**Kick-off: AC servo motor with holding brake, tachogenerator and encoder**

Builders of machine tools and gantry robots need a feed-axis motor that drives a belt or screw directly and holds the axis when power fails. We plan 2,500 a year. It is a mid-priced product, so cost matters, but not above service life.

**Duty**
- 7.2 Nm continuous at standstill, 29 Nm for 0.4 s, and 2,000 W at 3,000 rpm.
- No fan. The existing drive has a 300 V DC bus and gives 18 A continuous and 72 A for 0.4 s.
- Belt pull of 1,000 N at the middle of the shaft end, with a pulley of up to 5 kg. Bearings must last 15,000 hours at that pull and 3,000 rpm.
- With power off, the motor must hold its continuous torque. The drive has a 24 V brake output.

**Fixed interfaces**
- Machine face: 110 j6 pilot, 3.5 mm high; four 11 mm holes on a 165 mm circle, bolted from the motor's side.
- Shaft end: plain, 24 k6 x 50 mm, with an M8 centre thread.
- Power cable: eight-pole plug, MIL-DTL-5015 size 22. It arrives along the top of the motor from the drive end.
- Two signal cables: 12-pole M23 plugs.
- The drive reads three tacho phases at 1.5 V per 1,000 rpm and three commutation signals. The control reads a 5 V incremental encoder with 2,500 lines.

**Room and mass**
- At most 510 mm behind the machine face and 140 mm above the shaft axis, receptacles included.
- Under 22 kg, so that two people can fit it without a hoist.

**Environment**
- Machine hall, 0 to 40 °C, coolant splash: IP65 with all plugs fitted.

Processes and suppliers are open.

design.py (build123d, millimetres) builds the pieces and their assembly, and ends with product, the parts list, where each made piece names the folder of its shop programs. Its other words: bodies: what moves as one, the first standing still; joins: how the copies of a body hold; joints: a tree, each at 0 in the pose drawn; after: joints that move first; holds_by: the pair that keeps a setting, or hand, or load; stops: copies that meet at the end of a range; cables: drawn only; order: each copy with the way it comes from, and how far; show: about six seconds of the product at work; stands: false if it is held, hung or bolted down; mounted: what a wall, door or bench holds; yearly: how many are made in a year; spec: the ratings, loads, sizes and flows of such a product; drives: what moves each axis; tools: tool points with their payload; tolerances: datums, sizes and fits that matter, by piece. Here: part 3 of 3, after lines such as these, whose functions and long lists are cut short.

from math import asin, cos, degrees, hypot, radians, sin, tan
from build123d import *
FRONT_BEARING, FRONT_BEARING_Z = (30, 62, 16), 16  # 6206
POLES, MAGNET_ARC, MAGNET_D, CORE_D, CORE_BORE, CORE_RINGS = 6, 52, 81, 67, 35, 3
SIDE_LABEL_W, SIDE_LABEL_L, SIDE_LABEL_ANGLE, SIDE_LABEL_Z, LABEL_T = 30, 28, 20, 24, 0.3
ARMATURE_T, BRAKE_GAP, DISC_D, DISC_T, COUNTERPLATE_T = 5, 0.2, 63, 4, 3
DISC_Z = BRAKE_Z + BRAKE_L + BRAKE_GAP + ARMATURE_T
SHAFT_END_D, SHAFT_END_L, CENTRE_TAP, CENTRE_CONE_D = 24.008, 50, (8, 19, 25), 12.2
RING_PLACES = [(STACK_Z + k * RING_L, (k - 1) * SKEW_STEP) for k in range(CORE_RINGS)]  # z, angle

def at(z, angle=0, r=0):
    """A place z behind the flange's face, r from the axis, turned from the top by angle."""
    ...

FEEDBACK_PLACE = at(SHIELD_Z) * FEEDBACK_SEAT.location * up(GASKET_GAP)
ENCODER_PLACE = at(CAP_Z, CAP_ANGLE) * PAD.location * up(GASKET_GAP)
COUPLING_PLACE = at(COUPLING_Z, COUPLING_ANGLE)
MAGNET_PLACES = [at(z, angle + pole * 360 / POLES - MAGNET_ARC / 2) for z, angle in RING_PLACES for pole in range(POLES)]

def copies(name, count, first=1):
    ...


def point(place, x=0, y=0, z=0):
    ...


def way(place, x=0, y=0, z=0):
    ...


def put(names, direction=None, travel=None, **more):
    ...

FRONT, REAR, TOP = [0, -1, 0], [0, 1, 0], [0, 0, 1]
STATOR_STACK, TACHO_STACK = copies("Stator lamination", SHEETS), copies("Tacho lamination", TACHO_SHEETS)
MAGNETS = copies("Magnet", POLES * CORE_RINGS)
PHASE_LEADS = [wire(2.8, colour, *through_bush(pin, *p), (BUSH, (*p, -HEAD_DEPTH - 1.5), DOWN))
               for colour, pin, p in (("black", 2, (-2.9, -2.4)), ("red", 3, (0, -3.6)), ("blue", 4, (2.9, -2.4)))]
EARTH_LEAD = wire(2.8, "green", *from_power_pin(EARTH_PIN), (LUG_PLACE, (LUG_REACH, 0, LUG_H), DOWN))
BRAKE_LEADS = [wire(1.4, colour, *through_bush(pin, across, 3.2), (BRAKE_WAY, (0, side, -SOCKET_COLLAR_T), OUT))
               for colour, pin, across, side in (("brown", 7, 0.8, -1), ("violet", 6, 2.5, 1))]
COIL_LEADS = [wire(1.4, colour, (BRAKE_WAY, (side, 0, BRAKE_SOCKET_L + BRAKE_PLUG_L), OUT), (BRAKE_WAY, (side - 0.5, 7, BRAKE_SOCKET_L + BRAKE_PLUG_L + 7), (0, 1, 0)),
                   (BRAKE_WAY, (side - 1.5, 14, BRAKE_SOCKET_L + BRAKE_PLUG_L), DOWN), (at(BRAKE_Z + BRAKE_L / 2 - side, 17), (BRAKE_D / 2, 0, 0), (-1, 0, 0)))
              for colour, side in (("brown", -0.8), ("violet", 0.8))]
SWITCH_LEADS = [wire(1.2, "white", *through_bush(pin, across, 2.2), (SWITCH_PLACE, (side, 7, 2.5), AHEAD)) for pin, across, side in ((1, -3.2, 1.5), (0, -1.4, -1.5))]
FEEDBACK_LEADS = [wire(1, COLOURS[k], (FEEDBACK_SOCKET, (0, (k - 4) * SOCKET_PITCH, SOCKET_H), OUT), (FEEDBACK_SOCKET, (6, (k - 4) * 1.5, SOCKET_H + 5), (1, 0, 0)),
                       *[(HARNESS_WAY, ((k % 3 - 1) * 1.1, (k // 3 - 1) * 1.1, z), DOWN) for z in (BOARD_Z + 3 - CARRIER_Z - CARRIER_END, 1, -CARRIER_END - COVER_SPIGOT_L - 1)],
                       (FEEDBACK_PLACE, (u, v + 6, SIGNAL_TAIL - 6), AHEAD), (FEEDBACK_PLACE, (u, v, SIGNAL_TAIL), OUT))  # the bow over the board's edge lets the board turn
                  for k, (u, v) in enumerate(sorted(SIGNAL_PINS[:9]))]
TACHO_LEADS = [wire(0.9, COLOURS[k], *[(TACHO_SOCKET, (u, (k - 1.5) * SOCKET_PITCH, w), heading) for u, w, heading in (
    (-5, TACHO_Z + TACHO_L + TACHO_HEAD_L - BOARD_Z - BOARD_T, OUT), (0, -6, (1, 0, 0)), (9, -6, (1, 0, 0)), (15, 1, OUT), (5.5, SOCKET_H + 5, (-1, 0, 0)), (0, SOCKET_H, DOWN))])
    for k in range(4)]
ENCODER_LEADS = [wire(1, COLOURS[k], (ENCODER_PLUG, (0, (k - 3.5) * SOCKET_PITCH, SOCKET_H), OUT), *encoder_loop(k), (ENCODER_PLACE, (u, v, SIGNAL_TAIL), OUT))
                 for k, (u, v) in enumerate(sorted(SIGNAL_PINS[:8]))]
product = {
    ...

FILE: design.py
    "joins": [
        *[[sheet, "Housing-1", "press"] for sheet in STATOR_STACK],  # shrunk in
        *[[a, b, "glue"] for stack in (STATOR_STACK, TACHO_STACK) for a, b in zip(stack, stack[1:])],  # bonding resin
        ["Slot insulation-1", STATOR_STACK[0], "glue"], ["Stator winding-1", "Slot insulation-1", "glue"],  # impregnating resin
        ["Tacho insulation-1", TACHO_STACK[0], "glue"], ["Tacho winding-1", "Tacho insulation-1", "glue"],
        ["Thermal switch-1", "Stator winding-1", "glue"],  # laced on before the resin
        *[[name, "Shaft-1", "press"] for name in (*copies("Index pin", CORE_RINGS), *copies("Rotor ring", CORE_RINGS), *copies("Rotor end plate", 2),
                                                   "Front bearing inner ring-1", "Rear bearing inner ring-1", "Key-1")],
        ["Coupling-1", "Shaft-1", "clamp"], ["Coupling-1", "Encoder shaft-1", "clamp"],
        *[[name, f"Rotor ring-{k // POLES + 1}", "glue"] for k, name in enumerate(MAGNETS)],
        *[["Bandage-1", name, "glue"] for name in copies("Rotor end plate", 2)],
        *[[name, "Tacho hub-1", "glue"] for name in ("Tacho magnet-1", "Magnetic screen-1", "Position magnet-1")],
        ["Front circlip-1", "Shaft-1", "snap"], ["Brake circlip-1", "Shaft-1", "snap"],  # spread by pliers
        ["Shaft seal-1", "Flange-1", "press"], ["Rivet-1", "Housing-1", "press"], ["Rivet-2", "Housing-1", "press"],
        ["Lead bush-1", "Housing-1", "press"], ["Harness bush-1", "Tacho carrier-1", "press"],
        ["Feedback socket-1", "Hall board-1", "solder"], ["Tacho socket-1", "Hall board-1", "solder"],
        ["Side label-1", "Rear shield-1", "glue"], ["End label-1", "Cap-1", "glue"],
    ],
    "joints": [
        {"name": "shaft", "type": "hinge", "on": "frame", "moves": "rotor", "at": point(at(FRONT_BEARING_Z)), "axis": REAR, "after": {"brake": BRAKE_GAP}},
        {"name": "brake", "type": "slide", "on": "frame", "moves": "armature", "at": point(at(DISC_Z)), "axis": FRONT, "range": [0, BRAKE_GAP],
         "holds_by": ["Brake armature-1", "Brake disc-1"]},  # the brake's own springs press it on the disc with 530 N; with 24 V the coil draws it back
    ],
    "stops": [{"joint": "brake", "at": 0, "between": ["Brake armature-1", "Brake disc-1"]},
              {"joint": "brake", "at": BRAKE_GAP, "between": ["Brake armature-1", "Brake magnet-1"]}],
    # 0.49 Nm/A cold and 0.43 hot: 7.7 Nm hot with 18 A, 31 Nm hot with 72 A for 0.4 s, 154 V at 3000 rpm; rated as the duty asks
    "drives": [{"joint": "shaft", "by": ["Stator winding-1", "Magnet-1"], "rated": 7.2, "peak": 29, "speed": 18000, "brake": True}],

    "tools": [{"on": "Shaft-1", "at": point(at(-SHAFT_END_L / 2)), "payload_kg": 5}],
    # Rails, all from the drive in the cabinet, which also holds their fuses and the stop circuit (it slows the motor, drops the brake's 24 V, then takes the torque off):
    #   U, V, W: inverter on a 300 V DC bus, 18 A -> power pins 3, 4, 5 -> 2.5 mm2 leads -> stator winding
    #     its I2t limit gives 72 A for 0.4 s, and 18 A rms at most; such a pulse warms pins and leads by under 10 K
    #   earth: power pin 6 -> 2.5 mm2 lead -> lug on a serrated washer, on a bare pad of the housing, under a screw of its own
    #     power pin 6 -> link -> the receptacle's shell -> its four screws -> box -> four screws on serrated washers -> housing
    #   24 V 0.85 A, the drive's brake output -> power pins 7, 8 -> socket in the bearing wall -> plug -> brake coil
    #   24 V 10 mA, the drive's temperature input -> power pins 1, 2 -> thermal switch on the winding
    #   15 V 60 mA -> feedback receptacle, nine leads -> Hall board; back go three Hall signals, three tacho phases and their star point
    #   tacho winding, 5.4 V at 3000 rpm -> four leads -> Hall board, whose trimmers bring each phase to 4.5 V
    #   5 V 100 mA, the control's encoder input -> encoder receptacle, eight leads -> encoder; back go A, B, index and their inverses
    "cables": [*PHASE_LEADS, EARTH_LEAD, *BRAKE_LEADS, *COIL_LEADS, *SWITCH_LEADS, *FEEDBACK_LEADS, *TACHO_LEADS, *ENCODER_LEADS],
    "order": [
        put("Housing-1"),
        {"group": "stator", "steps": [put(STATOR_STACK[0]), *[put(sheet, REAR, 5) for sheet in STATOR_STACK[1:]],
                                      put("Slot insulation-1", in_place="threaded"),  # strip by strip along the slots, the wedges after the wire
                                      put("Stator winding-1", in_place="wound"), put("Thermal switch-1", REAR, 10)]},
        # The notch runs along the dog as the stack drops into the hot housing; the screw is seated and sealed once that has cooled.
        put("Stator lock screw-1", TOP, 15), put("@stator", REAR, 215), put("Lead bush-1", TOP, 15),
        {"group": "rotor", "steps": [
            put("Shaft-1"), put("Rotor end plate-1", REAR, 320),
            *[move for k, (_, angle) in enumerate(RING_PLACES, 1) for move in (put(f"Index pin-{k}", way(at(0, angle), 1), 15), put(f"Rotor ring-{k}", REAR, 320))],
            *[put(name, way(place * Rotation(0, 0, MAGNET_ARC / 2), 1), 20) for name, place in zip(MAGNETS, MAGNET_PLACES)],
            put("Rotor end plate-2", REAR, 200), put("Bandage-1", in_place="wound"),
            put(copies("Balance screw", 2), FRONT, 15), put(copies("Balance screw", 2, 3), REAR, 15),  # on the balancing machine
            put(["Rear bearing inner ring-1", "Rear bearing outer ring-1"], REAR, 150),
            {"group": "front shield", "steps": [put("Flange-1"), put(["Front bearing inner ring-1", "Front bearing outer ring-1"], REAR, 25), put("Bearing retainer-1", REAR, 10),
                                                put(copies("Retainer screw", 3), REAR, 20), put("Housing O-ring-1", REAR, 20)]},
            put("@front shield", FRONT, 100), put("Front circlip-1", FRONT, 75), put("Shaft seal-1", FRONT, 70)]},
        put("@rotor", FRONT, 380), put(copies("Flange screw", 4), FRONT, 40),
        put("Wave spring-1", REAR, 135),
        {"group": "rear shield", "steps": [put("Rear shield-1"), put("Housing O-ring-2", FRONT, 20), put("Brake socket-1", FRONT, 25)]},
        # With the shield still 60 mm off, the socket's leads go out through the lead bush; they are drawn taut as it closes.
        put("@rear shield", REAR, 150), put(copies("Shield washer", 4), REAR, 60), put(copies("Shield screw", 4), REAR, 80),
        {"put": ["Key-1"], "path": [[0, 0, 6], [0, 120, 0]]}, put("Brake hub-1", REAR, 120), put("Brake circlip-1", REAR, 95),
        put(["Brake magnet-1", "Brake armature-1", "Brake disc-1"], REAR, 130), put(copies("Brake screw", 4), REAR, 70), put("Brake plug-1", REAR, 55),
        # The feedback harness comes ready made: its plug goes in at the side hole, and then through the carrier's window.
        put("Signal gasket-1", way(FEEDBACK_PLACE, z=1), 10), put(["Signal receptacle-1", "Signal insert-1", *copies("Signal pin", 12)], way(FEEDBACK_PLACE, z=1), 20),
        put(copies("Signal receptacle screw", 4), way(FEEDBACK_PLACE, z=1), 30),
        {"group": "tacho rotor", "steps": [put("Tacho hub-1"), put("Tacho magnet-1", FRONT, 15), put("Magnetic screen-1", REAR, 15), put("Position magnet-1", REAR, 15)]},
        put("@tacho rotor", REAR, 75), put("Hub set screw-1", TOP, 15),
        {"group": "tacho", "steps": [
            put("Tacho carrier-1"), put("Cover O-ring-1", FRONT, 10), put("Cover O-ring-2", REAR, 10),
            {"group": "tacho stator", "steps": [put(TACHO_STACK[0]), *[put(sheet, REAR, 5) for sheet in TACHO_STACK[1:]],
                                                put("Tacho insulation-1", in_place="threaded"), put("Tacho winding-1", in_place="wound")]},
            put("@tacho stator", REAR, 25), put("Tacho pin-1", REAR, 15), put("Tacho clamp ring-1", REAR, 15), put(copies("Board post", 3), REAR, 15)]},
        put("@tacho", REAR, 85), put(copies("Carrier screw", 2), REAR, 35), put("Harness bush-1", REAR, 35),
        {"group": "board", "steps": [put("Hall board-1"), put(["Feedback socket-1", "Tacho socket-1"], REAR, 10)]},
        # With the brake lifted and the shaft driven, the board is turned until the Hall edges meet the zeros of the induced line voltages, and the trimmers are set.
        put("@board", REAR, 55), put(copies("Board screw", 3), REAR, 15),
        {"group": "coupling", "steps": [put("Coupling-1"), put(copies("Coupling screw", 2), way(COUPLING_PLACE, 1), 15)]},
        put("@coupling", REAR, 20), put("Spacer-1", REAR, 90),
        {"group": "adapter", "steps": [put("Adapter-1"), put("Cover O-ring-3", FRONT, 15), put(["Encoder-1", "Encoder shaft-1"], REAR, 25), put(copies("Encoder screw", 3), FRONT, 60)]},
        put("@adapter", REAR, 65), put(copies("Tie washer", 4), REAR, 80), put(copies("Tie screw", 4), REAR, 70),
        put("Port plug-1", way(COUPLING_PLACE, 1), 12),  # once the coupling's rear screw has been tightened through the port
        {"group": "cap", "steps": [put("Cap-1"), put("Signal gasket-2", way(ENCODER_PLACE, z=1), 10),
                                   put(["Signal receptacle-2", "Signal insert-2", *copies("Signal pin", 12, 13)], way(ENCODER_PLACE, z=1), 20),
                                   put(copies("Signal receptacle screw", 4, 5), way(ENCODER_PLACE, z=1), 30)]},
        put("Cap gasket-1", REAR, 40), put("@cap", REAR, 80), put(copies("Cap screw", 4), REAR, 70),  # the encoder is plugged in as the cap goes on
        put("Earth washer-1", TOP, 10), put("Earth lug-1", TOP, 10), put("Earth washer-2", TOP, 15), put("Earth screw-1", TOP, 20), put("Power gasket-1", TOP, 15), put("Power box-1", TOP, 20),
        put(["Box washer-1", "Box washer-3"], TOP, 55), put("Box washer-2", [1, 0, 0], 15), put("Box washer-4", [-1, 0, 0], 15),
        put(["Box screw-1", "Box screw-3"], TOP, 65),
        *[{"put": [name], "path": [[0, 0, 12.2], [side * 15, 0, 0]]} for name, side in (("Box screw-2", 1), ("Box screw-4", -1))],  # under the neck: a ball-ended key reaches them at 10 degrees
        put("Power gasket-2", FRONT, 10), put(["Power receptacle-1", "Power insert-1", "Power insert seal-1", "Earth link-1", *copies("Power pin", 8)], FRONT, 20), put(copies("Power receptacle screw", 4), FRONT, 35),
        put("Rating plate-1", TOP, 10), put(copies("Rivet", 2), TOP, 10), put("Side label-1", way(at(0, SIDE_LABEL_ANGLE), 1), 10), put("End label-1", REAR, 10),
    ],
    "show": [{"move": {"brake": BRAKE_GAP}, "seconds": 0.4}, {"move": {"shaft": 360}, "seconds": 1.4}, {"move": {"shaft": 90}, "seconds": 1},
             {"move": {"shaft": 1440}, "seconds": 2.8, "steady": True}, {"move": {"brake": 0}, "seconds": 0.4}],
    "spec": {"grams": 19000, "volts": 300, "watts": 2000, "ip": 65,
             "mates": [["Flange-1", "PCD 165"], ["Shaft-1", "M8"]],
             "loads": [{"joint": "shaft", "newton_metres": 29}, {"on": "Shaft-1", "newtons": 1000, "way": [0, 0, -1], "at": point(at(-SHAFT_END_L / 2))}]},
}
